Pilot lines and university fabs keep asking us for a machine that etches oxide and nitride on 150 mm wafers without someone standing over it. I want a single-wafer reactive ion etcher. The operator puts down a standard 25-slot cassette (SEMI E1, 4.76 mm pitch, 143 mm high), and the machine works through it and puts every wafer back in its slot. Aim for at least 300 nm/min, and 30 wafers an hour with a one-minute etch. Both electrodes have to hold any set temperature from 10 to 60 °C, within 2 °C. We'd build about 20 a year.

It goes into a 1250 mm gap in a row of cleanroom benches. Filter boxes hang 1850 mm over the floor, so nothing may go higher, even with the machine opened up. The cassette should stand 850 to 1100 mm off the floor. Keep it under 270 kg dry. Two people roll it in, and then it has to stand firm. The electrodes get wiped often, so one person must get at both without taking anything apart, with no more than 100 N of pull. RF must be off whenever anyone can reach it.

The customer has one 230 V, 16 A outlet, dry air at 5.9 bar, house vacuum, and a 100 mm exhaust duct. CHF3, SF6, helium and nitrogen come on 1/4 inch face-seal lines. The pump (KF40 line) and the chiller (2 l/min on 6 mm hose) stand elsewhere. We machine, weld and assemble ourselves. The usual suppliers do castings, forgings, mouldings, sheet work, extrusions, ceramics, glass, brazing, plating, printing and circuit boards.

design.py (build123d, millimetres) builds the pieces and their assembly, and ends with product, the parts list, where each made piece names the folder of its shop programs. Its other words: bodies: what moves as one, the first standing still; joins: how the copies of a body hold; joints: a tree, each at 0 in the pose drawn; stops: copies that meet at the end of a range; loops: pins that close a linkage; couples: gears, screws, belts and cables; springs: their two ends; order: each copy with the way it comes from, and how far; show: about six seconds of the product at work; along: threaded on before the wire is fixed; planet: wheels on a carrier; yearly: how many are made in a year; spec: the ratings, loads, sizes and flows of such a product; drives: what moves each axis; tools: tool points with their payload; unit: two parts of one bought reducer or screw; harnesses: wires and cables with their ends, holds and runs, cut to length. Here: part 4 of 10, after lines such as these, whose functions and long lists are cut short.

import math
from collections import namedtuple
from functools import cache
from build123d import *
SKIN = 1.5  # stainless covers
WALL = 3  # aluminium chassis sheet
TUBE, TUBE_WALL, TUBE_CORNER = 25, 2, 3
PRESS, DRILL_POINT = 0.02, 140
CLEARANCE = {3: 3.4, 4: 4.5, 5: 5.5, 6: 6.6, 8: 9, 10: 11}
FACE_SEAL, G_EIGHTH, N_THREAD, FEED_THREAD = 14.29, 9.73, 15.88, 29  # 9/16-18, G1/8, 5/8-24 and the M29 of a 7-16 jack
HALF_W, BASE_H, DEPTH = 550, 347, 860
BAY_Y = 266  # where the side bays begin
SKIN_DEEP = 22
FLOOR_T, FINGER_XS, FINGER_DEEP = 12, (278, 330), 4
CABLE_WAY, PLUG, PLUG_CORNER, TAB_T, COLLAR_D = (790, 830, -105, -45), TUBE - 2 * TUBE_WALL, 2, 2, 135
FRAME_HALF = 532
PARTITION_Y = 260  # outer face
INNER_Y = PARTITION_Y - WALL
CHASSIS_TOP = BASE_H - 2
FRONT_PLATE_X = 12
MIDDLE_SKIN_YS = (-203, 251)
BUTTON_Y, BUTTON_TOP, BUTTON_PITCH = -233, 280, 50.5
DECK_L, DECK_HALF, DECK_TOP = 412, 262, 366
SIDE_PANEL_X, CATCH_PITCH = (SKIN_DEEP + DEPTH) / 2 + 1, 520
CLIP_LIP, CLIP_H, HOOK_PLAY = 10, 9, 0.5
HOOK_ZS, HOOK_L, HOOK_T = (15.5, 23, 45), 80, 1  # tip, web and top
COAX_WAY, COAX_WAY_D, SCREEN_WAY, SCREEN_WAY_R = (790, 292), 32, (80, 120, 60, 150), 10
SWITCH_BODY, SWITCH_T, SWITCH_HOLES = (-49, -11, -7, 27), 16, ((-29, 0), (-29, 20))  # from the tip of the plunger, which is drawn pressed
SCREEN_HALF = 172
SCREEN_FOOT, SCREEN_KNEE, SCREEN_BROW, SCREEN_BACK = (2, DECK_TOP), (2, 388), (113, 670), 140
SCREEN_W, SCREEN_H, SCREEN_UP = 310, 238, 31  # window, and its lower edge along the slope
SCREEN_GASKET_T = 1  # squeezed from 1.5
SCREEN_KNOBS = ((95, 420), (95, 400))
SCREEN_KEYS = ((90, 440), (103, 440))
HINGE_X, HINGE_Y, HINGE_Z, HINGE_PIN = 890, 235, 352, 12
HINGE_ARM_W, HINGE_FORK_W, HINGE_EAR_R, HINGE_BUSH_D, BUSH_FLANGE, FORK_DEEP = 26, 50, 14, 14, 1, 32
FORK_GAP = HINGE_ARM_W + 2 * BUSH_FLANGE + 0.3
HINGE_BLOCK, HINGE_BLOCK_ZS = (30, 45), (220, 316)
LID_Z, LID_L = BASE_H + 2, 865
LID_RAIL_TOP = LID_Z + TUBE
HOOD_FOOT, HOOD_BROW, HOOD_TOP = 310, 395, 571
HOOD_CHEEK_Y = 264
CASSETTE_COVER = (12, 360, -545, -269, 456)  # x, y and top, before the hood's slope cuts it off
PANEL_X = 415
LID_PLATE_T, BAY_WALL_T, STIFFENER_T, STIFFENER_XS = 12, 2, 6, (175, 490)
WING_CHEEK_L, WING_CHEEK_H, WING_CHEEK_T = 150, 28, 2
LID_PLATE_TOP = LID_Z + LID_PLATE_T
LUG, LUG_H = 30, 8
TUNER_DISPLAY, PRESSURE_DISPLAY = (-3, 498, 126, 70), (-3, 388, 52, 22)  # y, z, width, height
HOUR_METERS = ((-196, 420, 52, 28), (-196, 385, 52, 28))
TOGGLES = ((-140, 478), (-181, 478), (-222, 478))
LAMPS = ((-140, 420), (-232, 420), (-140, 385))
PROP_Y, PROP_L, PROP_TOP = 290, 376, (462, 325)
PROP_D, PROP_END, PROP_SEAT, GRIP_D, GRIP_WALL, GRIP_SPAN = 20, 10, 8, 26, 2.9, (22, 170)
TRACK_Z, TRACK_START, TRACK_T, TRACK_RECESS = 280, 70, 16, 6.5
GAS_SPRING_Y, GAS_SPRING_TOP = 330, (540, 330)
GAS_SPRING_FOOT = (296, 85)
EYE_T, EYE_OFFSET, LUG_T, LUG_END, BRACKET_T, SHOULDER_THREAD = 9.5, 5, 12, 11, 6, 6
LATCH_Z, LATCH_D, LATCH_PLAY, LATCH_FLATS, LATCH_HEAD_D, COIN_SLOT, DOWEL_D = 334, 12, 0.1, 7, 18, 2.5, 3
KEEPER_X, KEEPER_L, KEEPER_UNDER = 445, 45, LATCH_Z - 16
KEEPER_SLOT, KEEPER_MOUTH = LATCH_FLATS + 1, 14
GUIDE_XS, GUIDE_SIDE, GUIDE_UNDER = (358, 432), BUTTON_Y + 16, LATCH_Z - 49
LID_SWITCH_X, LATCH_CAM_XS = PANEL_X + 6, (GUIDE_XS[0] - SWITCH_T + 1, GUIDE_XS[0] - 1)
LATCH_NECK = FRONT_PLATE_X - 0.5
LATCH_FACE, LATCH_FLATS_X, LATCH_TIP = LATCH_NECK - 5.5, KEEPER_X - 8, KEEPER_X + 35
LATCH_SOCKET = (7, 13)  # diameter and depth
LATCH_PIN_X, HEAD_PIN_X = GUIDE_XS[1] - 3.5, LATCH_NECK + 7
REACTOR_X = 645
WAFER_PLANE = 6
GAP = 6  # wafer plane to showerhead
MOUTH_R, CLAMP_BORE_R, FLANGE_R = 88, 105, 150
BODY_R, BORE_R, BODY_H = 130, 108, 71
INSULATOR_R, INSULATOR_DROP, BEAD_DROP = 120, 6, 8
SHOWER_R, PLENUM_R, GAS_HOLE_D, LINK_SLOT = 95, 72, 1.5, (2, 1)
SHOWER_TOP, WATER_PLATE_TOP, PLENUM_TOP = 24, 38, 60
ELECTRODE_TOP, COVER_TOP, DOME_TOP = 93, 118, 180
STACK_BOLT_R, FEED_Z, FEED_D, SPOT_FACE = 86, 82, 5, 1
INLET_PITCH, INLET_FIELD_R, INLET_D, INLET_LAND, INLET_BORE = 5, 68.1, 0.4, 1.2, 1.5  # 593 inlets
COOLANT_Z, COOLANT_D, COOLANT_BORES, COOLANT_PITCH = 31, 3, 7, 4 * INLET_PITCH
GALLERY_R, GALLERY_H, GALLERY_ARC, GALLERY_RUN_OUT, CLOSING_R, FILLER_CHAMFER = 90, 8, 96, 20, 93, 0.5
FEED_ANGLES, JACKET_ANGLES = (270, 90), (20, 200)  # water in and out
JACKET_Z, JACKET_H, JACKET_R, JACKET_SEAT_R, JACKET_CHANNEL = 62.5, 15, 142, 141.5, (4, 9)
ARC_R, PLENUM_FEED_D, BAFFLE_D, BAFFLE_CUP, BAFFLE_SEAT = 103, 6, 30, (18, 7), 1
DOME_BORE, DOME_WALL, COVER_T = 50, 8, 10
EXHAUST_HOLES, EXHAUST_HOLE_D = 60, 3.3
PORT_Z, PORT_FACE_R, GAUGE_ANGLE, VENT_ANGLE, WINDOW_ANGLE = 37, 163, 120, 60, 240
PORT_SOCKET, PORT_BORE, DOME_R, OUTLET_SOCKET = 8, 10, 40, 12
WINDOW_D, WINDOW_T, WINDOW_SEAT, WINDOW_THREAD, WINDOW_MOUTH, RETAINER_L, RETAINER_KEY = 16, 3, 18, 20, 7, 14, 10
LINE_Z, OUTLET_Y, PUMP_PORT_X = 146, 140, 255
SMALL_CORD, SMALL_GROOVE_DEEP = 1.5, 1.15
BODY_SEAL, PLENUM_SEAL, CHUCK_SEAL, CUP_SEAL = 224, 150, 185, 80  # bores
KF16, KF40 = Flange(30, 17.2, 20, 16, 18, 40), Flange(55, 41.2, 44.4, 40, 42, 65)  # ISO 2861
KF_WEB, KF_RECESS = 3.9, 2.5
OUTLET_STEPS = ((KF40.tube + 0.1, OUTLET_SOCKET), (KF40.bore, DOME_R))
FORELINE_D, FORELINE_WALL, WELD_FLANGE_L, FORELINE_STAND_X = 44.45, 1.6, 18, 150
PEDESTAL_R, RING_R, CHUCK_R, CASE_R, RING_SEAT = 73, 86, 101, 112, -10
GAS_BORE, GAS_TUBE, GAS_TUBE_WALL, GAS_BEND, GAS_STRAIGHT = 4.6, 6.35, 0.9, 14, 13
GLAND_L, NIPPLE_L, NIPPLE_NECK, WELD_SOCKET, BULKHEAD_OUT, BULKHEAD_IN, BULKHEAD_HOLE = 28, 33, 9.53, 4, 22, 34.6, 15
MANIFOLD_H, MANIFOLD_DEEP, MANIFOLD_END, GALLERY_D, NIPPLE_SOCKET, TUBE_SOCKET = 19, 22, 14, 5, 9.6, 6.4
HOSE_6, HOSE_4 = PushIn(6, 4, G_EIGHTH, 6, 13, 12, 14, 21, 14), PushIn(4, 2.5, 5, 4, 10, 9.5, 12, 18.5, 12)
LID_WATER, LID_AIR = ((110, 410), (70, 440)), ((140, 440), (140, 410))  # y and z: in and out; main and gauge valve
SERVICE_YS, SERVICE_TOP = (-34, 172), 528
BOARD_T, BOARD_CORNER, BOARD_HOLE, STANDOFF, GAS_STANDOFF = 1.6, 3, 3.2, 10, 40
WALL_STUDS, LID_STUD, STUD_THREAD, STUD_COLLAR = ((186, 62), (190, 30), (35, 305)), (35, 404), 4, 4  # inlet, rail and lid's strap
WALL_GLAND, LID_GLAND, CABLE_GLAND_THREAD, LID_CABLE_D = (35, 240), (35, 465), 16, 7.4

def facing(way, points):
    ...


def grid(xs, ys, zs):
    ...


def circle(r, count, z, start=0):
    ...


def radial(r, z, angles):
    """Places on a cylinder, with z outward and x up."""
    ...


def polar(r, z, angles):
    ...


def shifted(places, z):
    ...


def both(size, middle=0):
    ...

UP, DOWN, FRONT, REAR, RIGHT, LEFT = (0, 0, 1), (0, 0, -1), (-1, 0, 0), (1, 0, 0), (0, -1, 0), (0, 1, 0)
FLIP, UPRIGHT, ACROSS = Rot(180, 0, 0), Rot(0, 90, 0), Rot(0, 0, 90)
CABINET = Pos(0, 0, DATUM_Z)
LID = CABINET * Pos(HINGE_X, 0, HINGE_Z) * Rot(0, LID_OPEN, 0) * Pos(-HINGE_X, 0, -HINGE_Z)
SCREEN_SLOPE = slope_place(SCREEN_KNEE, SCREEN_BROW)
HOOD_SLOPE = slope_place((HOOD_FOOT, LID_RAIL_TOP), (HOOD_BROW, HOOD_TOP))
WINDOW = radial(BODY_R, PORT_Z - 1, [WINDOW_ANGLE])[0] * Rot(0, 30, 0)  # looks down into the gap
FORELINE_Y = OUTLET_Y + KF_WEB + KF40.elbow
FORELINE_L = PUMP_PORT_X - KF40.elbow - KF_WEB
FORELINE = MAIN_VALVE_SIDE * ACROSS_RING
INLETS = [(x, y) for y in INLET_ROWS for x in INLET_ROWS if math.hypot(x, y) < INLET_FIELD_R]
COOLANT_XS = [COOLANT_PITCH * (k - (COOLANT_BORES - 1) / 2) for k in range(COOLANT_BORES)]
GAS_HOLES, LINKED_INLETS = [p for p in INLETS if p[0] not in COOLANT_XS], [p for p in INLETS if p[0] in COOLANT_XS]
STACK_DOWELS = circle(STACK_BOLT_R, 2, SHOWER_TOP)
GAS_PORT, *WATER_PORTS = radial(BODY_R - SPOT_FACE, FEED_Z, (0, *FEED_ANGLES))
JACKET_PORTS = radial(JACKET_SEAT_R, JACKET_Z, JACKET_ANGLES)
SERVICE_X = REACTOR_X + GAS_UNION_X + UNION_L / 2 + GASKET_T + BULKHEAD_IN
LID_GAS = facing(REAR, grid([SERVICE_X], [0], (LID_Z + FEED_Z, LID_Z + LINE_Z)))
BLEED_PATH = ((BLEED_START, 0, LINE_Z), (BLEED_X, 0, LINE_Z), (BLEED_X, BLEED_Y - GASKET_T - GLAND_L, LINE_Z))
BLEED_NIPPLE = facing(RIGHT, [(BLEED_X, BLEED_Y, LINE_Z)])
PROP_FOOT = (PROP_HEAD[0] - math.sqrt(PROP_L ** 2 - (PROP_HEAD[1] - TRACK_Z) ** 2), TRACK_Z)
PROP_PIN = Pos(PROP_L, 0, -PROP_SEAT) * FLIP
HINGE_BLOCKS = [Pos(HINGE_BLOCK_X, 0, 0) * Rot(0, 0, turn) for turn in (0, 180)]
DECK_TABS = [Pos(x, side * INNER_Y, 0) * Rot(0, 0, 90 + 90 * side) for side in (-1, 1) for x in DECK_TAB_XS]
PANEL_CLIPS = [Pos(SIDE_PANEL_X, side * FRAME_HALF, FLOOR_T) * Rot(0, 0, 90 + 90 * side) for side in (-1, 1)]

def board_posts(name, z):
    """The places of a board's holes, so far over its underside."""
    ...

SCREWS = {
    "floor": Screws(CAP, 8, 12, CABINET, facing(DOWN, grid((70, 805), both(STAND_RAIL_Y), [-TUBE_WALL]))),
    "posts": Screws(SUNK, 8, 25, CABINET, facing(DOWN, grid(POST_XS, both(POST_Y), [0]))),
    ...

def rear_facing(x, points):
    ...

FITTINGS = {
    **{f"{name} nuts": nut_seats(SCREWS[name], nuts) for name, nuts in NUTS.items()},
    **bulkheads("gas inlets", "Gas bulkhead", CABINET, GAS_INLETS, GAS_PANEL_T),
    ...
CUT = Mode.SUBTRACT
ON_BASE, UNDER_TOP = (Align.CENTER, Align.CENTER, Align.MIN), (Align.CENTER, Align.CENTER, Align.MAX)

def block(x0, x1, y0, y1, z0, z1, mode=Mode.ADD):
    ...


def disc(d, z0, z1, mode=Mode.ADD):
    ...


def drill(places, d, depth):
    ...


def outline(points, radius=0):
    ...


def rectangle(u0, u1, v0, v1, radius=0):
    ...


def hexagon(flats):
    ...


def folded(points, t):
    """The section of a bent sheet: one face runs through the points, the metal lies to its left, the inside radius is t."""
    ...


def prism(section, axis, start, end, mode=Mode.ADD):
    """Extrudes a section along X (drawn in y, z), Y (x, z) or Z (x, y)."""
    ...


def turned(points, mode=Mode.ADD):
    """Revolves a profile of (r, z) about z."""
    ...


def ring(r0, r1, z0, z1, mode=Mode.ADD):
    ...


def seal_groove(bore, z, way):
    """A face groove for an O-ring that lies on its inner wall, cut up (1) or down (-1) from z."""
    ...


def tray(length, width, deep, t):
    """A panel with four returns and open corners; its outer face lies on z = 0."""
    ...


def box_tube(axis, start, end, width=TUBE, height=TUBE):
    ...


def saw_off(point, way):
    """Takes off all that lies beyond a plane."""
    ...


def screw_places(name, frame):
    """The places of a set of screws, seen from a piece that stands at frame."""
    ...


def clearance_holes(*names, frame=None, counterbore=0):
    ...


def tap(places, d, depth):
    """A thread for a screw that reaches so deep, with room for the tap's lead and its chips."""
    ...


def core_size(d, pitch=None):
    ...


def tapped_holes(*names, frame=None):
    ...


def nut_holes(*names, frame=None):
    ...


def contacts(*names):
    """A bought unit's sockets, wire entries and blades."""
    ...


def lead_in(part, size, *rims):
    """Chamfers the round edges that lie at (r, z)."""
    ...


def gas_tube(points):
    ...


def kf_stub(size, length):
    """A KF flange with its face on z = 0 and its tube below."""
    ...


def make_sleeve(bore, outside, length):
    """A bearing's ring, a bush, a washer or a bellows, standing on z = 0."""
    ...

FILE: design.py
def make_bay_skin():
    return tray(HALF_W - BAY_Y, BASE_H, SKIN_DEEP, SKIN)


def make_middle_skin():
    return tray(MIDDLE_SKIN_YS[1] - MIDDLE_SKIN_YS[0], CHASSIS_TOP, FRONT_PLATE_X, SKIN)


def make_side_panel():
    """Drawn as the left panel; a second one, turned round, closes the right side."""
    with BuildPart() as part:
        add(Pos(SIDE_PANEL_X, HALF_W, BASE_H / 2) * Rot(90, 0, 0) * tray(DEPTH - SKIN_DEEP, BASE_H, HALF_W - FRAME_HALF, SKIN))
        clearance_holes("side panel")
    return part.part


def make_panel_clip():
    with BuildPart() as part:
        prism(folded(((-CLIP_LIP, CLIP_H), (-CLIP_LIP, 0), (16, 0)), SKIN), "X", *both(32))
        clearance_holes("panel clips", frame=CABINET * PANEL_CLIPS[0])
    return part.part


def make_panel_hook():
    """Spot welded inside the side panel; it drops behind the clip's lip and holds the panel's lower edge in."""
    skin, leg, (tip, web, top) = HALF_W - SKIN, FRAME_HALF + CLIP_LIP - SKIN - HOOK_PLAY, HOOK_ZS
    with BuildPart() as part:
        prism(folded(((leg, tip), (leg, web), (skin, web), (skin, top)), HOOK_T), "X", *both(HOOK_L / 2, SIDE_PANEL_X))
    return part.part


def screen_way(margin=0):
    x0, x1, y0, y1 = SCREEN_WAY
    return rectangle(x0 - margin, x1 + margin, y0 - margin, y1 + margin, SCREEN_WAY_R + margin)


def make_deck_grommet():
    with BuildPart() as part:
        prism(screen_way(2), "Z", DECK_TOP - 2 * SKIN, DECK_TOP + SKIN)
        prism(screen_way(2), "Z", DECK_TOP - SKIN, DECK_TOP, CUT)
        prism(screen_way(), "Z", DECK_TOP - SKIN, DECK_TOP)
        prism(screen_way(-SKIN), "Z", DECK_TOP - 2 * SKIN, DECK_TOP + SKIN, CUT)
    return part.part


def make_deck():
    with BuildPart() as part:
        add(Pos(DECK_L / 2, 0, DECK_TOP) * Rot(180, 0, 0) * tray(DECK_L, 2 * DECK_HALF, DECK_TOP - BASE_H, SKIN))
        prism(screen_way(), "Z", DECK_TOP - SKIN, DECK_TOP, CUT)  # way for the screen's cables
        nut_holes("screen feet", "screen back foot")
    return part.part


def make_deck_tab():
    with BuildPart() as part:
        prism(folded(((22, DECK_TOP - SKIN), (0, DECK_TOP - SKIN), (0, 307)), TAB_T), "X", *both(12))
        nut_holes("deck", frame=CABINET * DECK_TABS[0])
    return part.part


def make_lid_pad():
    with BuildPart() as part:
        Cone(5, 6, LID_Z - BASE_H, align=UNDER_TOP)
    return part.part


def make_push_button():
    with BuildPart() as part:
        prism(rectangle(*both(16), *both(16), 2), "Z", 0, 12)
        disc(22, -14, 0)  # M22 x 1
    return part.part


def make_contact_block():
    """With the ring that draws a 22 mm button against the plate."""
    with BuildPart() as part:
        disc(29, -16, -WALL)
        block(*both(15), *both(19), -47, -16)
        disc(22, -15, 0, CUT)
        contacts("button")
    return part.part


def make_stop_button():
    with BuildPart() as part:
        disc(29.5, 0, 14)
        disc(22, -14, 0)  # M22 x 1
    return part.part


def make_stop_button_head():
    with BuildPart() as part:
        disc(40, 14, 29)
        fillet(part.edges().group_by(Axis.Z)[-1], 7)
        with BuildSketch(Plane.XY.offset(29)):  # arrows that show the way to turn
            for start in (0, 120, 240):
                SlotArc(CenterArc((0, 0), 9.5, start, 75), 3)
        extrude(amount=-0.7, mode=CUT)
    return part.part


def make_plunger_switch(body, holes, terminals):
    with BuildPart() as part:
        block(*body, 0, SWITCH_T)
        with Locations(Pos(0, 0, SWITCH_T / 2) * UPRIGHT):
            disc(7, body[1], 0)
        drill([(x, y, SWITCH_T) for x, y in holes], CLEARANCE[4], SWITCH_T)
        contacts(terminals)
    return part.part


# ---------------------------------------------------------------- screen

def make_screen_bezel():
    top = SCREEN_BROW[1]
    with BuildPart() as part:
        prism(folded(((SCREEN_BACK, top - 16), (SCREEN_BACK, top), SCREEN_BROW, SCREEN_KNEE, SCREEN_FOOT), SKIN), "Y", *both(SCREEN_HALF - SKIN))
        with Locations(SCREEN_SLOPE):
            block(-1, SKIN + 1, *both(SCREEN_W / 2), SCREEN_UP, SCREEN_UP + SCREEN_H, CUT)
        nut_holes("screen back")
    return part.part


def screen_cheek(side):
    low, y = DECK_TOP + 2 * SKIN, side * SCREEN_HALF
    prism(outline(((SCREEN_FOOT[0], low), (SCREEN_BACK, low), (SCREEN_BACK, SCREEN_BROW[1]), SCREEN_BROW, SCREEN_KNEE), 2 * SKIN), "Y", y, y - side * SKIN)
    prism(folded(((y - side * 22, DECK_TOP), (y, DECK_TOP), (y, low + 10))[::side], SKIN), "X", 6, SCREEN_BACK - 4)
    clearance_holes("screen feet", "screen sides")


def make_right_screen_cheek():
    with BuildPart() as part:
        screen_cheek(-1)
        drill(facing(RIGHT, [(x, -SCREEN_HALF, z) for x, z in SCREEN_KNOBS + SCREEN_KEYS]), 6.5, SKIN)
    return part.part


def make_left_screen_cheek():
    with BuildPart() as part:
        screen_cheek(1)
    return part.part


def make_screen_back():
    with BuildPart() as part:
        prism(folded(((SCREEN_BACK, SCREEN_BROW[1] - 3), (SCREEN_BACK, DECK_TOP), (SCREEN_BACK + 16, DECK_TOP)), SKIN), "Y", *both(SCREEN_HALF - SKIN))
        for z in range(560, 621, 12):
            prism(rectangle(*both(90), z, z + 5, 2), "X", SCREEN_BACK, SCREEN_BACK + SKIN, CUT)
        clearance_holes("screen back", "screen back foot")
    return part.part


def make_touch_screen():
    with BuildPart() as part:
        with Locations(SCREEN_SLOPE):
            block(SKIN + SCREEN_GASKET_T + 1, 30, *both(165), 18, 282)
        block(84, 116, *both(SCREEN_HALF - SKIN), 392, 535)
        tapped_holes("screen sides")
        contacts("screen supply", "screen touch", "screen picture")
    return part.part


def screen_outline(margin):
    return rectangle(*both(SCREEN_W / 2 + margin), SCREEN_UP - margin, SCREEN_UP + SCREEN_H + margin)


def make_screen_glass():
    with BuildPart() as part:
        prism(screen_outline(5), "X", SKIN + SCREEN_GASKET_T, SKIN + SCREEN_GASKET_T + 1)
    return part.part


def make_screen_gasket():
    with BuildPart() as part:
        prism(screen_outline(5), "X", SKIN, SKIN + SCREEN_GASKET_T)
        prism(screen_outline(1), "X", SKIN, SKIN + SCREEN_GASKET_T, CUT)
    return part.part


def make_screen_key():
    with BuildPart() as part:
        disc(6, -SKIN, 3)
        fillet(part.edges().group_by(Axis.Z)[-1], 1)
    return part.part


def make_screen_knob():
    with BuildPart() as part:
        turned(((0, -SKIN), (3, -SKIN), (3, 1), (6.5, 1), (6, 11), (0, 11)))
    return part.part


# ---------------------------------------------------------------- lid

def lid_rail(length, mitres):
    """A tube along x from 0; a mitre leaves its -y side long."""
    box_tube("X", 0, length)
    saw_off((TUBE / 2, 0, 0), (-1, 1, 0))
    if mitres == 2:
        saw_off((length - TUBE / 2, 0, 0), (1, 1, 0))


def lid_rail_place(x, y, heading, flipped=False):
    return LID * Pos(x, y, LID_Z + TUBE / 2) * Rot(0, 0, heading) * Rot(180 * flipped, 0, 0)


OUTER_RAILS = [lid_rail_place(0, side * (HALF_W - TUBE / 2), 0, side > 0) for side in (-1, 1)]
NOSE_RAILS = [lid_rail_place(TUBE / 2, y, -90) for y in (-BAY_Y, HALF_W)]
RIGHT_WING_RAIL, LEFT_WING_RAIL = (lid_rail_place(0, side * (BAY_Y + TUBE / 2), 0, side < 0) for side in (-1, 1))
LID_REAR_RAIL = lid_rail_place(LID_L - TUBE / 2, -HALF_W, 90)


def make_lid_outer_rail(place=OUTER_RAILS[0]):
    """The hood's screws go in through its lower wall, and bear on the upper."""
    with BuildPart() as part:
        lid_rail(LID_L, 2)
        clearance_holes("hood", frame=place, counterbore=TUBE)
    return part.part


def make_lid_left_rail():
    return make_lid_outer_rail(OUTER_RAILS[1])


def make_lid_nose_rail():
    with BuildPart() as part:
        lid_rail(HALF_W - BAY_Y, 2)
    return part.part


def make_lid_rear_rail():
    with BuildPart() as part:
        lid_rail(2 * HALF_W, 2)
        nut_holes("hood back low", "service panel", frame=LID_REAR_RAIL)
    return part.part


def make_right_wing_rail():
    with BuildPart() as part:
        lid_rail(LID_L - TUBE, 1)
        drill(facing(LEFT, [(65, TUBE / 2, 0)]), 8, TUBE_WALL)  # vent
        nut_holes("bay wall", "wing stiffener", "wing cheek", frame=RIGHT_WING_RAIL)
    return part.part


def make_left_wing_rail():
    with BuildPart() as part:
        lid_rail(PANEL_X, 1)
    return part.part


def make_lid_lug():
    with BuildPart() as part:
        block(*both(LUG / 2), *both(LUG / 2), 0, LUG_H)
        disc(SCREWS["lid plate"].d, 0, LUG_H, CUT)
    return part.part


def make_wing_infill():
    with BuildPart() as part:
        block(TUBE, HOOD_FOOT + 10, BAY_Y + TUBE, HALF_W - TUBE, LID_RAIL_TOP - TUBE_CORNER - SKIN, LID_RAIL_TOP - TUBE_CORNER)
    return part.part


def make_wing_cheek():
    """Welded to the stiffener's front half, it lies against the rail's side."""
    x, y, z = STIFFENER_XS[0], -BAY_Y - TUBE, LID_Z - STIFFENER_T
    with BuildPart() as part:
        prism(rectangle(x, x + WING_CHEEK_L, z, z + WING_CHEEK_H, 2), "Y", y - WING_CHEEK_T, y)
        clearance_holes("wing cheek")
    return part.part


def make_wing_stiffener():
    with BuildPart() as part:
        block(*STIFFENER_XS, -BAY_Y - TUBE, -BAY_Y, LID_Z - STIFFENER_T, LID_Z)
        clearance_holes("wing stiffener")
    return part.part

def make_lid_plate():
    with BuildPart() as part:
        block(PANEL_X, LID_L - TUBE - 0.5, 0.5 - BAY_Y, HALF_W - TUBE - 0.5, LID_Z, LID_PLATE_TOP)
        drill([(REACTOR_X, 0, LID_PLATE_TOP)], 2 * BODY_R + 0.4, LID_PLATE_T)
        for x, y, _ in grid((592, 674), (378, 440), [0]):  # slots that vent the hood
            prism(rectangle(*both(11, x), *both(7, y), 4), "Z", LID_Z, LID_PLATE_TOP, CUT)
        clearance_holes("lid plate", "keeper", "clamp ring", frame=LID)
        for name in ("hinge arms", "strut bracket", "instrument panel", "foreline stand"):
            drill([(p.position.X, p.position.Y, LID_PLATE_TOP) for p in screw_places(name, LID)], SCREWS[name].d, LID_PLATE_T)
        tap(board_posts("Panel board", -STANDOFF), 3, 6)
    return part.part


def make_hood():
    """Top and both sides, with a lip over the instrument panel and flanges for the rails and the back."""
    edge = HALF_W - TUBE + 2
    with BuildPart() as part:
        prism(folded(((edge, LID_RAIL_TOP), (HALF_W, LID_RAIL_TOP), (HALF_W, HOOD_TOP), (-HALF_W, HOOD_TOP), (-HALF_W, LID_RAIL_TOP), (-edge, LID_RAIL_TOP)), SKIN), "X", HOOD_FOOT, LID_L)
        prism(outline(((HOOD_FOOT, LID_RAIL_TOP), (HOOD_BROW - 1, HOOD_TOP - 2 * SKIN), (HOOD_BROW - 1, HOOD_TOP), (HOOD_FOOT, HOOD_TOP))), "Y", *both(HALF_W), CUT)
        block(HOOD_FOOT, HOOD_FOOT + 8, *both(HALF_W), LID_RAIL_TOP, LID_RAIL_TOP + 2 * SKIN, CUT)
        block(HOOD_FOOT, HOOD_BROW + 3 * SKIN, *both(HOOD_CHEEK_Y), HOOD_TOP - SKIN, HOOD_TOP, CUT)
        prism(folded(((HOOD_BROW + 10, HOOD_TOP), (HOOD_BROW, HOOD_TOP), (HOOD_BROW, HOOD_TOP - 17)), SKIN), "Y", *both(HOOD_CHEEK_Y - SKIN))
        block(LID_L - 3 * SKIN, LID_L, *both(edge), HOOD_TOP - SKIN, HOOD_TOP, CUT)
        prism(folded(((LID_L, HOOD_TOP - 20), (LID_L, HOOD_TOP), (LID_L - 10, HOOD_TOP)), SKIN), "Y", *both(edge - SKIN))
        nut_holes("hood", "hood back high")
    return part.part


def make_left_hood_front():
    """The sloping front and, folded back from it, the cheek beside the instrument panel."""
    slope = math.hypot(HOOD_BROW - HOOD_FOOT, HOOD_TOP - LID_RAIL_TOP)
    corners = [(HOOD_SLOPE * Pos(x, 0, z)).position for x, z in ((2 * SKIN, 1.5), (0, 1.5), (0, slope - 1.7), (2 * SKIN, slope - 1.7))]
    with BuildPart() as part:
        extrude(HOOD_SLOPE * folded(((0, HALF_W - SKIN), (0, HOOD_CHEEK_Y), (120, HOOD_CHEEK_Y)), SKIN), amount=260, dir=HOOD_SLOPE.z_axis.direction)
        prism(outline([(p.X, p.Z) for p in corners] + [(PANEL_X, corners[3].Z), (PANEL_X, corners[0].Z)]), "Y", 0, HALF_W, Mode.INTERSECT)
        with Locations(HOOD_SLOPE):
            block(-1, 3, HALF_W - 2 * SKIN, HALF_W, slope - 3.5, slope, CUT)  # clears the hood's bend
    return part.part


def make_right_hood_front():
    with BuildPart() as part:
        add(make_left_hood_front())
        mirror(about=Plane.XZ, mode=Mode.REPLACE)
        with Locations(HOOD_SLOPE):
            block(-1, 3 * SKIN, TUBE - HALF_W, 1 - HOOD_CHEEK_Y, -5, 85, CUT)  # opening over the cassette
    return part.part


def make_cassette_cover():
    """Welded to the hood, it keeps hands from the robot and the lowered chuck; the cassette is changed with the lid up."""
    x0, x1, y0, y1, top = CASSETTE_COVER
    with BuildPart() as part:
        add(Pos((x0 + x1) / 2, (y0 + y1) / 2, top) * Rot(180, 0, 0) * tray(x1 - x0, y1 - y0, top - LID_RAIL_TOP, SKIN))
        saw_off((HOOD_FOOT, 0, LID_RAIL_TOP), (HOOD_TOP - LID_RAIL_TOP, 0, HOOD_FOOT - HOOD_BROW))  # open toward the robot
    return part.part


def make_hood_back():
    with BuildPart() as part:
        prism(rectangle(*both(HALF_W), LID_Z + 2, HOOD_TOP, 2 * SKIN), "X", LID_L, LID_L + SKIN)
        drill(facing(FRONT, [(LID_L, FORELINE_Y, LID_Z + LINE_Z)]), KF40.outside + 5, SKIN)
        prism(rectangle(SERVICE_YS[0] + 10, SERVICE_YS[1] - 10, LID_RAIL_TOP + 14, SERVICE_TOP - 10, 8), "X", LID_L, LID_L + SKIN, CUT)  # round the bulkheads
        clearance_holes("hood back low", "hood back high")
    return part.part


def make_bay_wall():
    y, foot = -BAY_Y - TUBE - BAY_WALL_T, LID_Z - BAY_WALL_T
    with BuildPart() as part:
        prism(folded(((y, HOOD_TOP - 4), (y, foot), (-BAY_Y - 1, foot)), BAY_WALL_T), "X", 495, LID_L - TUBE - 2)
        clearance_holes("bay wall")
    return part.part


def make_instrument_panel():
    with BuildPart() as part:
        prism(folded(((PANEL_X, HOOD_TOP - 5), (PANEL_X, LID_PLATE_TOP), (PANEL_X + 24, LID_PLATE_TOP)), SKIN), "Y", *both(HOOD_CHEEK_Y - 2))
        for y, z, width, height in (TUNER_DISPLAY, PRESSURE_DISPLAY, *HOUR_METERS):
            block(PANEL_X, PANEL_X + SKIN, *both(width / 2 - 2, y), *both(height / 2 - 2, z), CUT)
        drill(facing(FRONT, [(PANEL_X, y, z) for y, z in TOGGLES + LAMPS]), 6.2, SKIN)
        clearance_holes("instrument panel")
    return part.part


def make_panel_meter(name, width, height, deep):
    with BuildPart() as part:
        prism(rectangle(*both(width / 2), *both(height / 2), 1.5), "Z", 0, 3)
        block(*both(width / 2 - 2), *both(height / 2 - 2), -deep, 0)
        for side in (-1, 1):  # catches
            edge = side * (width / 2 - 2)
            prism(outline(((edge, -SKIN), (edge + side * 0.4, -SKIN), (edge, -SKIN - 5))), "Y", *both(5))
        block(*both(width / 2 - 7), -0.2 * height, height / 2 - 7, 2, 3, CUT)
        if height > 50:
            with GridLocations(22, 0, 5, 1):
                block(*both(6), 6 - height / 2, 14 - height / 2, 3, 4.5)  # keys
        contacts(name)
    return part.part


def make_toggle():
    with BuildPart() as part:
        block(*both(4), *both(6.5), -13, -SKIN)
        disc(6, -SKIN, 6)
        with Locations((0, 0, 4)):
            Cone(1.4, 2.4, 18, align=ON_BASE)
    return part.part


def make_panel_lamp():
    with BuildPart() as part:
        disc(9, 0, 4)
        fillet(part.edges().group_by(Axis.Z)[-1], 2.5)
        turned(((0, 0), (3.1, 0), (3.1, -SKIN), (3.4, -SKIN), (3, -6), (3, -18), (0, -18)))
    return part.part


# ---------------------------------------------------------------- hinge, struts and latch

def make_hinge_arm():
    """Its origin is on the hinge's axis."""
    top, half = LID_Z - HINGE_Z, HINGE_ARM_W / 2
    with BuildPart() as part:
        with BuildSketch(Plane.XZ) as profile:
            Polygon((-92, top), (-92, top - 24), (-8, top - 24), (10, -8), (0, top), align=None)
            Circle(half)
            fillet(profile.vertices().sort_by_distance((-half, top, 0))[0], 7)
        extrude(amount=half, both=True)
        drill(facing(LEFT, [(0, half, 0)]), HINGE_BUSH_D, HINGE_ARM_W)
        clearance_holes("hinge arms", frame=LID * Pos(HINGE_X, HINGE_Y, HINGE_Z), counterbore=10)
    return part.part


def make_hinge_bush():
    with BuildPart() as part:
        disc(HINGE_BUSH_D, -11, 0)
        disc(HINGE_PIN + 8, 0, BUSH_FLANGE)
        disc(HINGE_PIN + 0.05, -11, BUSH_FLANGE, CUT)
    return part.part


def make_hinge_block():
    """Backs a hinge fork and leads the lid's load round the corner into the partition."""
    with BuildPart() as part:
        block(*both(HINGE_BLOCK[0] / 2), INNER_Y - HINGE_BLOCK[1], INNER_Y, *HINGE_BLOCK_ZS)
        clearance_holes("hinge forks", frame=CABINET * HINGE_BLOCKS[0])
        tapped_holes("hinge blocks", frame=CABINET * HINGE_BLOCKS[0])
    return part.part


def make_hinge_fork():
    wall, r = DEPTH + WALL - HINGE_X, HINGE_EAR_R
    with BuildPart() as part:
        with BuildSketch(Plane.XZ) as profile:
            Polygon((wall, -80), (0, -80), (r, -40), (r, 0), (-r, 0), (-r, -20), (wall, -20), align=None)
            fillet(profile.vertices().sort_by_distance((-r, -20, 0))[0], 11)
            Circle(r)
        extrude(amount=HINGE_FORK_W / 2, both=True)
        block(wall, r, *both(FORK_GAP / 2), -FORK_DEEP, r, CUT)
        drill(facing(LEFT, [(0, HINGE_FORK_W / 2, 0)]), HINGE_PIN, HINGE_FORK_W)
        frame = CABINET * Pos(HINGE_X, HINGE_Y, HINGE_Z)
        drill(screw_places("hinge pins", frame), SCREWS["hinge pins"].d, r)
        tapped_holes("hinge forks", frame=frame)
    return part.part


def make_strut_bracket():
    with BuildPart() as part:
        prism(rectangle(444, 558, 270, 350, 4), "Z", LID_Z - BRACKET_T, LID_Z)
        for (x, z), y in ((PROP_TOP, PROP_Y), (GAS_SPRING_TOP, GAS_SPRING_Y)):
            prism(rectangle(*both(12, x), y - EYE_OFFSET - LUG_T, y - EYE_OFFSET, 3), "Z", z - LUG_END, LID_Z)
            drill(facing(LEFT, [(x, y - EYE_OFFSET, z)]), SHOULDER_THREAD, LUG_T)
        clearance_holes("strut bracket")
    return part.part


def make_spring_foot():
    (x, z), y, top = GAS_SPRING_FOOT, GAS_SPRING_Y - EYE_OFFSET, FLOOR_T + 8
    with BuildPart() as part:
        block(*both(35, x), y - 35, y, FLOOR_T, top)
        prism(outline(((x - 35, top), (x + 35, top), (x + 10, z + 10), (x - 10, z + 10))), "Y", y - LUG_T, y)
        drill(facing(LEFT, [(x, y, z)]), SHOULDER_THREAD, LUG_T)
        clearance_holes("spring foot")
    return part.part


def make_prop():
    """Along x from its head's pin."""
    with BuildPart() as part:
        with Locations(UPRIGHT):
            disc(PROP_D, -PROP_END, PROP_L + PROP_END)
        for side in (-1, 1):
            block(-PROP_END, GRIP_SPAN[0], *both(PROP_D), side * EYE_T / 2, side * PROP_D, CUT)
        block(*both(PROP_END, PROP_L), *both(PROP_D), -PROP_D, -PROP_SEAT, CUT)
        disc(8.1, *both(PROP_D), CUT)
        drill([PROP_PIN], 6, PROP_D)
    return part.part


def make_prop_grip():
    return make_sleeve(GRIP_D - 2 * GRIP_WALL, GRIP_D, GRIP_SPAN[1] - GRIP_SPAN[0])


def track_slot(width):
    with BuildSketch() as sketch:
        with Locations(((TRACK_START + PROP_FOOT[0]) / 2, TRACK_Z)):
            SlotCenterToCenter(PROP_FOOT[0] - TRACK_START, width)
        with Locations((PROP_FOOT[0] - 18, TRACK_Z - 6)):
            SlotCenterToCenter(8, width + 2, rotation=90)
    return sketch.sketch


def make_prop_track():
    """The slot's end stops the lid; the prop's pin drops into the notch before it if the gas spring fails."""
    with BuildPart() as part:
        block(TRACK_START - 14, PROP_FOOT[0] + 18, PARTITION_Y, PARTITION_Y + TRACK_T, TRACK_Z - 24, TRACK_Z + 22)
        prism(track_slot(8.1), "Y", PARTITION_Y, PARTITION_Y + TRACK_T, CUT)
        prism(track_slot(15), "Y", PARTITION_Y, PARTITION_Y + TRACK_RECESS, CUT)  # room for the pin's head
        tapped_holes("prop track")
    return part.part


def gas_spring_eye():
    disc(16, *both(EYE_T / 2))
    block(0, 21, *both(5), *both(EYE_T / 2))
    disc(8.1, *both(EYE_T / 2), CUT)


def make_gas_spring_tube():
    with BuildPart() as part:
        gas_spring_eye()
        with Locations(Rot(0, 90, 0)):
            disc(18, 20, 312)
            disc(8.1, 26, 312, CUT)
    return part.part


def make_gas_spring_rod():
    with BuildPart() as part:
        gas_spring_eye()
        with Locations(Rot(0, 90, 0)):
            disc(8, 20, 309)
    return part.part


def make_latch_rod():
    with BuildPart() as part:
        disc(LATCH_D, LATCH_NECK, LATCH_TIP)
        for side in (-1, 1):
            block(*both(LATCH_D), side * LATCH_FLATS / 2, side * LATCH_D, LATCH_FLATS_X, LATCH_TIP, CUT)
        block(*both(LATCH_D), -LATCH_FLATS / 2, -LATCH_D, *LATCH_CAM_XS, CUT)  # frees the latch switch's plunger when latched
        disc(LATCH_SOCKET[0], LATCH_NECK, LATCH_NECK + LATCH_SOCKET[1], CUT)
        drill(facing(REAR, grid([LATCH_D], [0], (HEAD_PIN_X, LATCH_PIN_X))), DOWEL_D, 2 * LATCH_D)
    return part.part


def make_latch_head():
    spigot, end = LATCH_SOCKET[0] - 0.1, LATCH_NECK + LATCH_SOCKET[1] - 1
    with BuildPart() as part:
        disc(LATCH_HEAD_D, LATCH_FACE, LATCH_NECK)
        disc(spigot, LATCH_NECK, end)
        lead_in(part, 0.5, (LATCH_HEAD_D / 2, LATCH_FACE), (spigot / 2, end))
        block(*both(LATCH_HEAD_D), *both(COIN_SLOT / 2), LATCH_FACE, LATCH_FACE + COIN_SLOT, CUT)
        drill(facing(REAR, [(LATCH_D, 0, HEAD_PIN_X)]), DOWEL_D, 2 * LATCH_D)
    return part.part


def make_latch_guide():
    """Bears the rod close to the keeper, where the chuck's push on the lid comes in, and carries the switches of lid and latch."""
    r = DOWEL_D / 2
    with BuildPart() as part:
        block(*GUIDE_XS, -INNER_Y, GUIDE_SIDE, GUIDE_UNDER, CHASSIS_TOP)
        prism(rectangle(BUTTON_Y - r, BUTTON_Y + 30, LATCH_Z - 50, LATCH_Z + r), "X", LATCH_PIN_X - r, GUIDE_XS[1], CUT)  # a quarter turn for the stop pin
        drill(facing(FRONT, [(GUIDE_XS[0], BUTTON_Y, LATCH_Z)]), LATCH_D + LATCH_PLAY, GUIDE_XS[1] - GUIDE_XS[0])
        tapped_holes("latch guide", "limit switches")
    return part.part


def make_latch_keeper():
    with BuildPart() as part:
        block(KEEPER_X, KEEPER_X + KEEPER_L, *both(21, BUTTON_Y), KEEPER_UNDER, LID_Z)
        drill(facing(FRONT, [(KEEPER_X, BUTTON_Y, LATCH_Z)]), LATCH_D + 0.5, KEEPER_L)
        block(KEEPER_X, KEEPER_X + KEEPER_L, *both(KEEPER_SLOT / 2, BUTTON_Y), KEEPER_UNDER, LATCH_Z, CUT)
        mouth = [(y, KEEPER_UNDER) for y in both(KEEPER_MOUTH / 2, BUTTON_Y)] + [(BUTTON_Y, KEEPER_UNDER + KEEPER_MOUTH / 2)]
        prism(outline(mouth), "X", KEEPER_X, KEEPER_X + KEEPER_L, CUT)
        tapped_holes("keeper")
    return part.part


# ---------------------------------------------------------------- reactor

def make_clamp_ring():
    """Holds the insulator; its bead meets the chuck case's grounding mesh."""
    with BuildPart() as part:
        ring(CLAMP_BORE_R, 118, -BEAD_DROP, 0)
        fillet(part.edges().filter_by(GeomType.CIRCLE).group_by(Axis.Z)[0].sort_by(SortBy.RADIUS)[-1], 4.5)
        ring(110, FLANGE_R, -3, 0)
        clearance_holes("clamp ring")
    return part.part


def make_insulator_ring():
    with BuildPart() as part:
        turned(((MOUTH_R, -INSULATOR_DROP), (CLAMP_BORE_R - 0.5, -INSULATOR_DROP), (CLAMP_BORE_R - 0.5, 0), (INSULATOR_R - 0.1, 0),
                (INSULATOR_R - 0.1, LID_PLATE_T), (104, LID_PLATE_T), (MOUTH_R, 4)))
    return part.part


# Stepped bores in the body's wall, as diameter and depth
BORE_START = 10
PORT_STEPS = ((KF16.tube + 0.1, PORT_SOCKET), (PORT_BORE, 30))
WINDOW_STEPS = ((WINDOW_THREAD, RETAINER_L - 0.5), (core_size(WINDOW_THREAD), RETAINER_L + 1.2), (WINDOW_THREAD + 1, WINDOW_MOUTH), (WINDOW_D + 0.2, WINDOW_SEAT),
                (14, WINDOW_SEAT + SMALL_GROOVE_DEEP), (8, 34))
BODY_BORES = ((radial(BODY_R, PORT_Z, (GAUGE_ANGLE, VENT_ANGLE)), PORT_STEPS), ([WINDOW], WINDOW_STEPS))


def make_chamber_body():
    with BuildPart() as part:
        turned(((INSULATOR_R, 0), (BODY_R, 0), (BODY_R, LID_PLATE_T), (FLANGE_R, LID_PLATE_T), (FLANGE_R, LID_PLATE_T + 8), (BODY_R, LID_PLATE_T + 8),
                (BODY_R, BODY_H), (BORE_R, BODY_H), (BORE_R, 56), (BORE_R - 2, 56), (BORE_R - 2, LID_PLATE_T), (INSULATOR_R, LID_PLATE_T)))
        lead_in(part, 1, (BODY_R, 0), (INSULATOR_R, 0), (BORE_R, BODY_H))
        seal_groove(BODY_SEAL, LID_PLATE_T, 1)
        seal_groove(BODY_SEAL, BODY_H, -1)
        for places, steps in BODY_BORES:
            for d, depth in steps:
                drill(shifted(places, BORE_START), d, BORE_START + depth)
        tapped_holes("clamp ring", "exhaust cover")
    return part.part


def make_water_jacket():
    """Welded round the body; water enters on one side and leaves opposite."""
    with BuildPart() as part:
        ring(BODY_R + 0.05, JACKET_R, *both(JACKET_H / 2, JACKET_Z))
        ring(BODY_R, BODY_R + JACKET_CHANNEL[0], *both(JACKET_CHANNEL[1] / 2, JACKET_Z), CUT)
        with Locations(*JACKET_PORTS):
            block(*both(JACKET_H), *both(20), 0, 2, CUT)
        drill(JACKET_PORTS, G_EIGHTH, 10)
    return part.part


def make_port_stub():  # KF16
    return kf_stub(KF16, PORT_FACE_R - BODY_R + PORT_SOCKET)


def make_outlet_stub():  # KF40
    """Vacuum brazed into the dome's socket, as no torch gets under it."""
    return kf_stub(KF40, OUTLET_Y - DOME_R + OUTLET_SOCKET)


def make_window():
    with BuildPart() as part:
        disc(WINDOW_D, 0, WINDOW_T)
    return part.part


def make_window_retainer():
    with BuildPart() as part:
        disc(WINDOW_THREAD, 2, RETAINER_L)  # M20 x 1
        lead_in(part, 0.7, (WINDOW_THREAD / 2, 2))
        disc(WINDOW_D, 0, 2)
        prism(hexagon(RETAINER_KEY), "Z", 0, RETAINER_L, CUT)
    return part.part


def make_exhaust_ring():
    with BuildPart() as part:
        turned(((SHOWER_R + 0.1, 56), (BORE_R - 0.1, 56), (BORE_R - 0.1, 62), (98, 62), (98, BODY_H), (SHOWER_R + 0.1, BODY_H)))
        drill(circle(102, EXHAUST_HOLES, 62), EXHAUST_HOLE_D, 6)
    return part.part


def gas_inlet(face):
    """Wide for most of its way, it ends in the drill's point and a short fine outlet."""
    shoulder, point = face + INLET_LAND, (INLET_BORE - INLET_D) / 2 / math.tan(math.radians(DRILL_POINT / 2))
    with BuildPart() as part:
        turned(((0, face), (INLET_D / 2, face), (INLET_D / 2, shoulder - point), (INLET_BORE / 2, shoulder), (INLET_BORE / 2, SHOWER_TOP), (0, SHOWER_TOP)))
    return part.part


def make_showerhead():
    face = WAFER_PLANE + GAP
    with BuildPart() as part:
        turned(((0, face), (RING_R, face), (SHOWER_R, face + 6), (SHOWER_R, SHOWER_TOP), (0, SHOWER_TOP)))
        seal_groove(PLENUM_SEAL, SHOWER_TOP, -1)
        tapped_holes("showerhead")
        drill(STACK_DOWELS, DOWEL_D, 6)
        with Locations(*INLETS):
            add(gas_inlet(face), mode=CUT)
    return part.part


def make_water_plate():
    """Water runs from a gallery in the rim through seven bores to the gallery opposite. Each bore takes the place of a row of gas holes;
    slots under it feed the showerhead's inlets from the rows on both sides.
    """
    with BuildPart() as part:
        disc(2 * CLOSING_R, SHOWER_TOP, WATER_PLATE_TOP)
        chamfer(part.edges().filter_by(GeomType.CIRCLE), FILLER_CHAMFER)
        with BuildSketch(Plane.XY.offset(COOLANT_Z)):
            for angle in FEED_ANGLES:
                SlotArc(CenterArc((0, 0), GALLERY_R + GALLERY_RUN_OUT, angle - GALLERY_ARC / 2, GALLERY_ARC), 2 * GALLERY_RUN_OUT)
        extrude(amount=GALLERY_H / 2, both=True, mode=CUT)
        drill(facing(LEFT, grid(COOLANT_XS, [CLOSING_R], [COOLANT_Z])), COOLANT_D, 2 * CLOSING_R)
        drill(polar(STACK_BOLT_R, WATER_PLATE_TOP, FEED_ANGLES), FEED_D, 9.5)
        drill(radial(CLOSING_R, COOLANT_Z, FEED_ANGLES), 4.5, CLOSING_R - STACK_BOLT_R)
        drill(facing(DOWN, STACK_DOWELS), DOWEL_D + 0.1, WATER_PLATE_TOP - SHOWER_TOP)
        clearance_holes("showerhead")
        with BuildSketch(Plane.XY.offset(SHOWER_TOP)):
            with Locations(*LINKED_INLETS):
                SlotCenterToCenter(2 * INLET_PITCH, LINK_SLOT[0])
        extrude(amount=LINK_SLOT[1], mode=CUT)
        drill([(x, y, WATER_PLATE_TOP) for x, y in GAS_HOLES], GAS_HOLE_D, WATER_PLATE_TOP - SHOWER_TOP)
    return part.part


def make_closing_ring():
    """Brazed round the water plate, it shuts both galleries; the chamfers hold the filler wire."""
    bore = CLOSING_R + 0.03
    with BuildPart() as part:
        ring(bore, SHOWER_R, SHOWER_TOP, WATER_PLATE_TOP)
        lead_in(part, FILLER_CHAMFER, (bore, SHOWER_TOP), (bore, WATER_PLATE_TOP))
    return part.part


def make_upper_electrode():
    """Carries the plenum, the gas and water feeds, and four arcs for the spent gas.
    Baffle, water plate and closing ring are vacuum brazed to it in one run, so that no seal parts the water from the vacuum.
    """
    with BuildPart() as part:
        turned(((PLENUM_R, WATER_PLATE_TOP), (SHOWER_R, WATER_PLATE_TOP), (SHOWER_R, BODY_H), (BODY_R, BODY_H), (BODY_R, ELECTRODE_TOP), (0, ELECTRODE_TOP), (0, PLENUM_TOP), (PLENUM_R, PLENUM_TOP)))
        with BuildSketch(Plane.XY.offset(BODY_H)):
            for start in range(12, 360, 90):
                SlotArc(CenterArc((0, 0), ARC_R, start, 66), 9)
        extrude(amount=ELECTRODE_TOP - BODY_H, dir=UP, mode=CUT)
        disc(BAFFLE_D + 0.1, PLENUM_TOP, PLENUM_TOP + BAFFLE_SEAT, CUT)
        drill(shifted([GAS_PORT, *WATER_PORTS], SPOT_FACE), 19, SPOT_FACE)
        tap([GAS_PORT, *WATER_PORTS], G_EIGHTH, HOSE_6.stud + 1)
        drill([GAS_PORT], GAS_BORE, BODY_R - SPOT_FACE)
        disc(PLENUM_FEED_D, PLENUM_TOP, FEED_Z + 4, CUT)
        drill(WATER_PORTS, 6, BODY_R - STACK_BOLT_R + 3)
        drill(facing(DOWN, polar(STACK_BOLT_R, WATER_PLATE_TOP, FEED_ANGLES)), FEED_D, FEED_Z - WATER_PLATE_TOP)
        clearance_holes("showerhead", counterbore=15)
        clearance_holes("exhaust cover")
    return part.part


def make_gas_baffle():
    with BuildPart() as part:
        disc(BAFFLE_D, PLENUM_TOP - 10, PLENUM_TOP + BAFFLE_SEAT)
        disc(BAFFLE_CUP[0], PLENUM_TOP - BAFFLE_CUP[1], PLENUM_TOP + BAFFLE_SEAT, CUT)
        drill(radial(BAFFLE_D / 2, PLENUM_TOP - 4, range(0, 360, 90)), 3, 9)
    return part.part


def make_exhaust_cover():
    with BuildPart() as part:
        turned(((BORE_R, ELECTRODE_TOP), (BODY_R, ELECTRODE_TOP), (BODY_R, COVER_TOP), (DOME_R, COVER_TOP), (DOME_R, DOME_TOP), (0, DOME_TOP),
                (0, DOME_TOP - DOME_WALL), (DOME_BORE / 2, DOME_TOP - DOME_WALL), (DOME_BORE / 2, COVER_TOP - COVER_T), (BORE_R, COVER_TOP - COVER_T)))
        seal_groove(BODY_SEAL, ELECTRODE_TOP, 1)
        for d, depth in OUTLET_STEPS:
            drill(radial(DOME_R, LINE_Z, [90]), d, depth)
        clearance_holes("exhaust cover")
    return part.part


def make_centring_ring(size):
    with BuildPart() as part:
        ring(size.bore / 2, size.recess / 2 - 0.1, *both(4))
        ring(size.bore / 2, size.ring / 2 + 5.6, *both(KF_WEB / 2))
    return part.part


def make_kf_clamp(size, wing_nut):
    """One of the two hinged halves; it lies toward +y."""
    r, bore = size.outside / 2, size.tube / 2 + 1.25
    mouth, root = (4.97 + math.tan(math.radians(15)) * (r - v) for v in (bore, r + 2))
    with BuildPart() as part:
        disc(2 * r + 15, *both(8))
        block(r, r + 19, *both(9), *both(8))
        turned(((0, -8), (bore, -8), (bore, -mouth), (r + 2, -root), (r + 2, root), (bore, mouth), (bore, 8), (0, 8)), CUT)
        saw_off((0, 0, 0), RIGHT)
        if wing_nut:
            with Locations(*facing(LEFT, [(r + 13, 9, 0)])):
                disc(10, 0, 8)
                block(*both(12), *both(1.5), 6, 16)
    return part.part


def make_angle_valve(size, body, height):
    """One port's face lies on z = 0, the other faces +x; air enters at the top."""
    with BuildPart() as part:
        disc(body, size.elbow - body / 2, height)
        chamfer(part.edges().filter_by(GeomType.CIRCLE), 2)
        add(FLIP * kf_stub(size, size.elbow - body / 2 + 1))
        add(Pos(size.elbow, 0, size.elbow) * UPRIGHT * kf_stub(size, size.elbow - 5))
        disc(size.bore, 0, size.elbow, CUT)
        disc(body - 8, *both(body / 2 - 4, size.elbow), CUT)
        drill(facing(REAR, [(size.elbow, 0, size.elbow)]), size.bore, size.elbow)
        disc(size.bore / 2 + 0.1, size.elbow, height - 20, CUT)
        disc(HOSE_4.port, height - 6, height, CUT)
    return part.part


def make_valve_plate(size, body, height, lift):
    """The angle valve's plate on its seat, with its stem."""
    seat = size.elbow - body / 2 + 4
    with BuildPart() as part:
        disc(size.bore + 5, seat, seat + 4)
        disc(size.bore / 2, seat, height - 20 - lift)
    return part.part


def make_gauge(d, height, *sockets):
    with BuildPart() as part:
        disc(d, 30, height)
        chamfer(part.edges().filter_by(GeomType.CIRCLE), 2)
        add(Rot(180, 0, 0) * kf_stub(KF16, 30))
        contacts(*sockets)
    return part.part


def make_foreline():
    with BuildPart() as part:
        ring(FORELINE_D / 2 - FORELINE_WALL, FORELINE_D / 2, WELD_FLANGE_L, FORELINE_L - WELD_FLANGE_L)
        drill([FORELINE.inverse() * BLEED_NIPPLE[0]], NIPPLE_SOCKET, NIPPLE_L + 5)
    return part.part


def make_foreline_flange():  # KF40
    return kf_stub(KF40, WELD_FLANGE_L)


def make_port_cap():
    """Snaps over the rim of a KF40 flange."""
    r, wall = KF40.outside / 2, 1.2
    with BuildPart() as part:
        turned(((0, 0), (r, 0), (r, -3), (r - 0.5, -3.15), (r - 0.5, -3.6), (r + 0.1, -5.5), (r + wall, -5.5), (r + wall, wall), (0, wall)))
    return part.part


def make_foreline_stand():
    x = FORELINE_STAND_X
    with BuildPart() as part:
        prism(folded(((x - 30, LID_PLATE_T), (x, LID_PLATE_T), (x, LINE_Z - 8)), WALL), "Y", *both(40, FORELINE_Y))
        drill(facing(REAR, [(x, FORELINE_Y, LINE_Z)]), FORELINE_D, WALL)
        clearance_holes("foreline stand")
        nut_holes("foreline clamp")
    return part.part


def make_foreline_clamp():
    """Holds the foreline down in its stand against the pump hose's pull."""
    with BuildPart() as part:
        with BuildSketch(Plane.YZ.offset(FORELINE_STAND_X)):
            with Locations((FORELINE_Y, LINE_Z + 3)):
                RectangleRounded(80, 64, 6)
            with Locations((FORELINE_Y, LINE_Z - 20)):
                SlotCenterToCenter(40, FORELINE_D, rotation=90, mode=CUT)
        extrude(amount=WALL)
        clearance_holes("foreline clamp")
    return part.part


def make_bleed_tube():
    """Takes the ballast nitrogen into the foreline."""
    return gas_tube(BLEED_PATH)


def make_service_panel():
    """All lines enter the lid here, so that the hood comes off without opening one."""
    with BuildPart() as part:
        prism(folded(((LID_L - TUBE + 1, LID_RAIL_TOP), (SERVICE_X, LID_RAIL_TOP), (SERVICE_X, SERVICE_TOP)), WALL), "Y", *SERVICE_YS)
        drill(LID_GAS, BULKHEAD_HOLE, WALL)
        drill(rear_facing(SERVICE_X, LID_WATER), HOSE_6.bulkhead + 0.5, WALL)
        drill(rear_facing(SERVICE_X, LID_AIR), HOSE_4.bulkhead + 0.5, WALL)
        drill(FITTINGS["lid gland"].places, CABLE_GLAND_THREAD + 0.5, WALL)
        drill(FITTINGS["lid stud"].places, CLEARANCE[STUD_THREAD], WALL)
        clearance_holes("service panel")
    return part.part
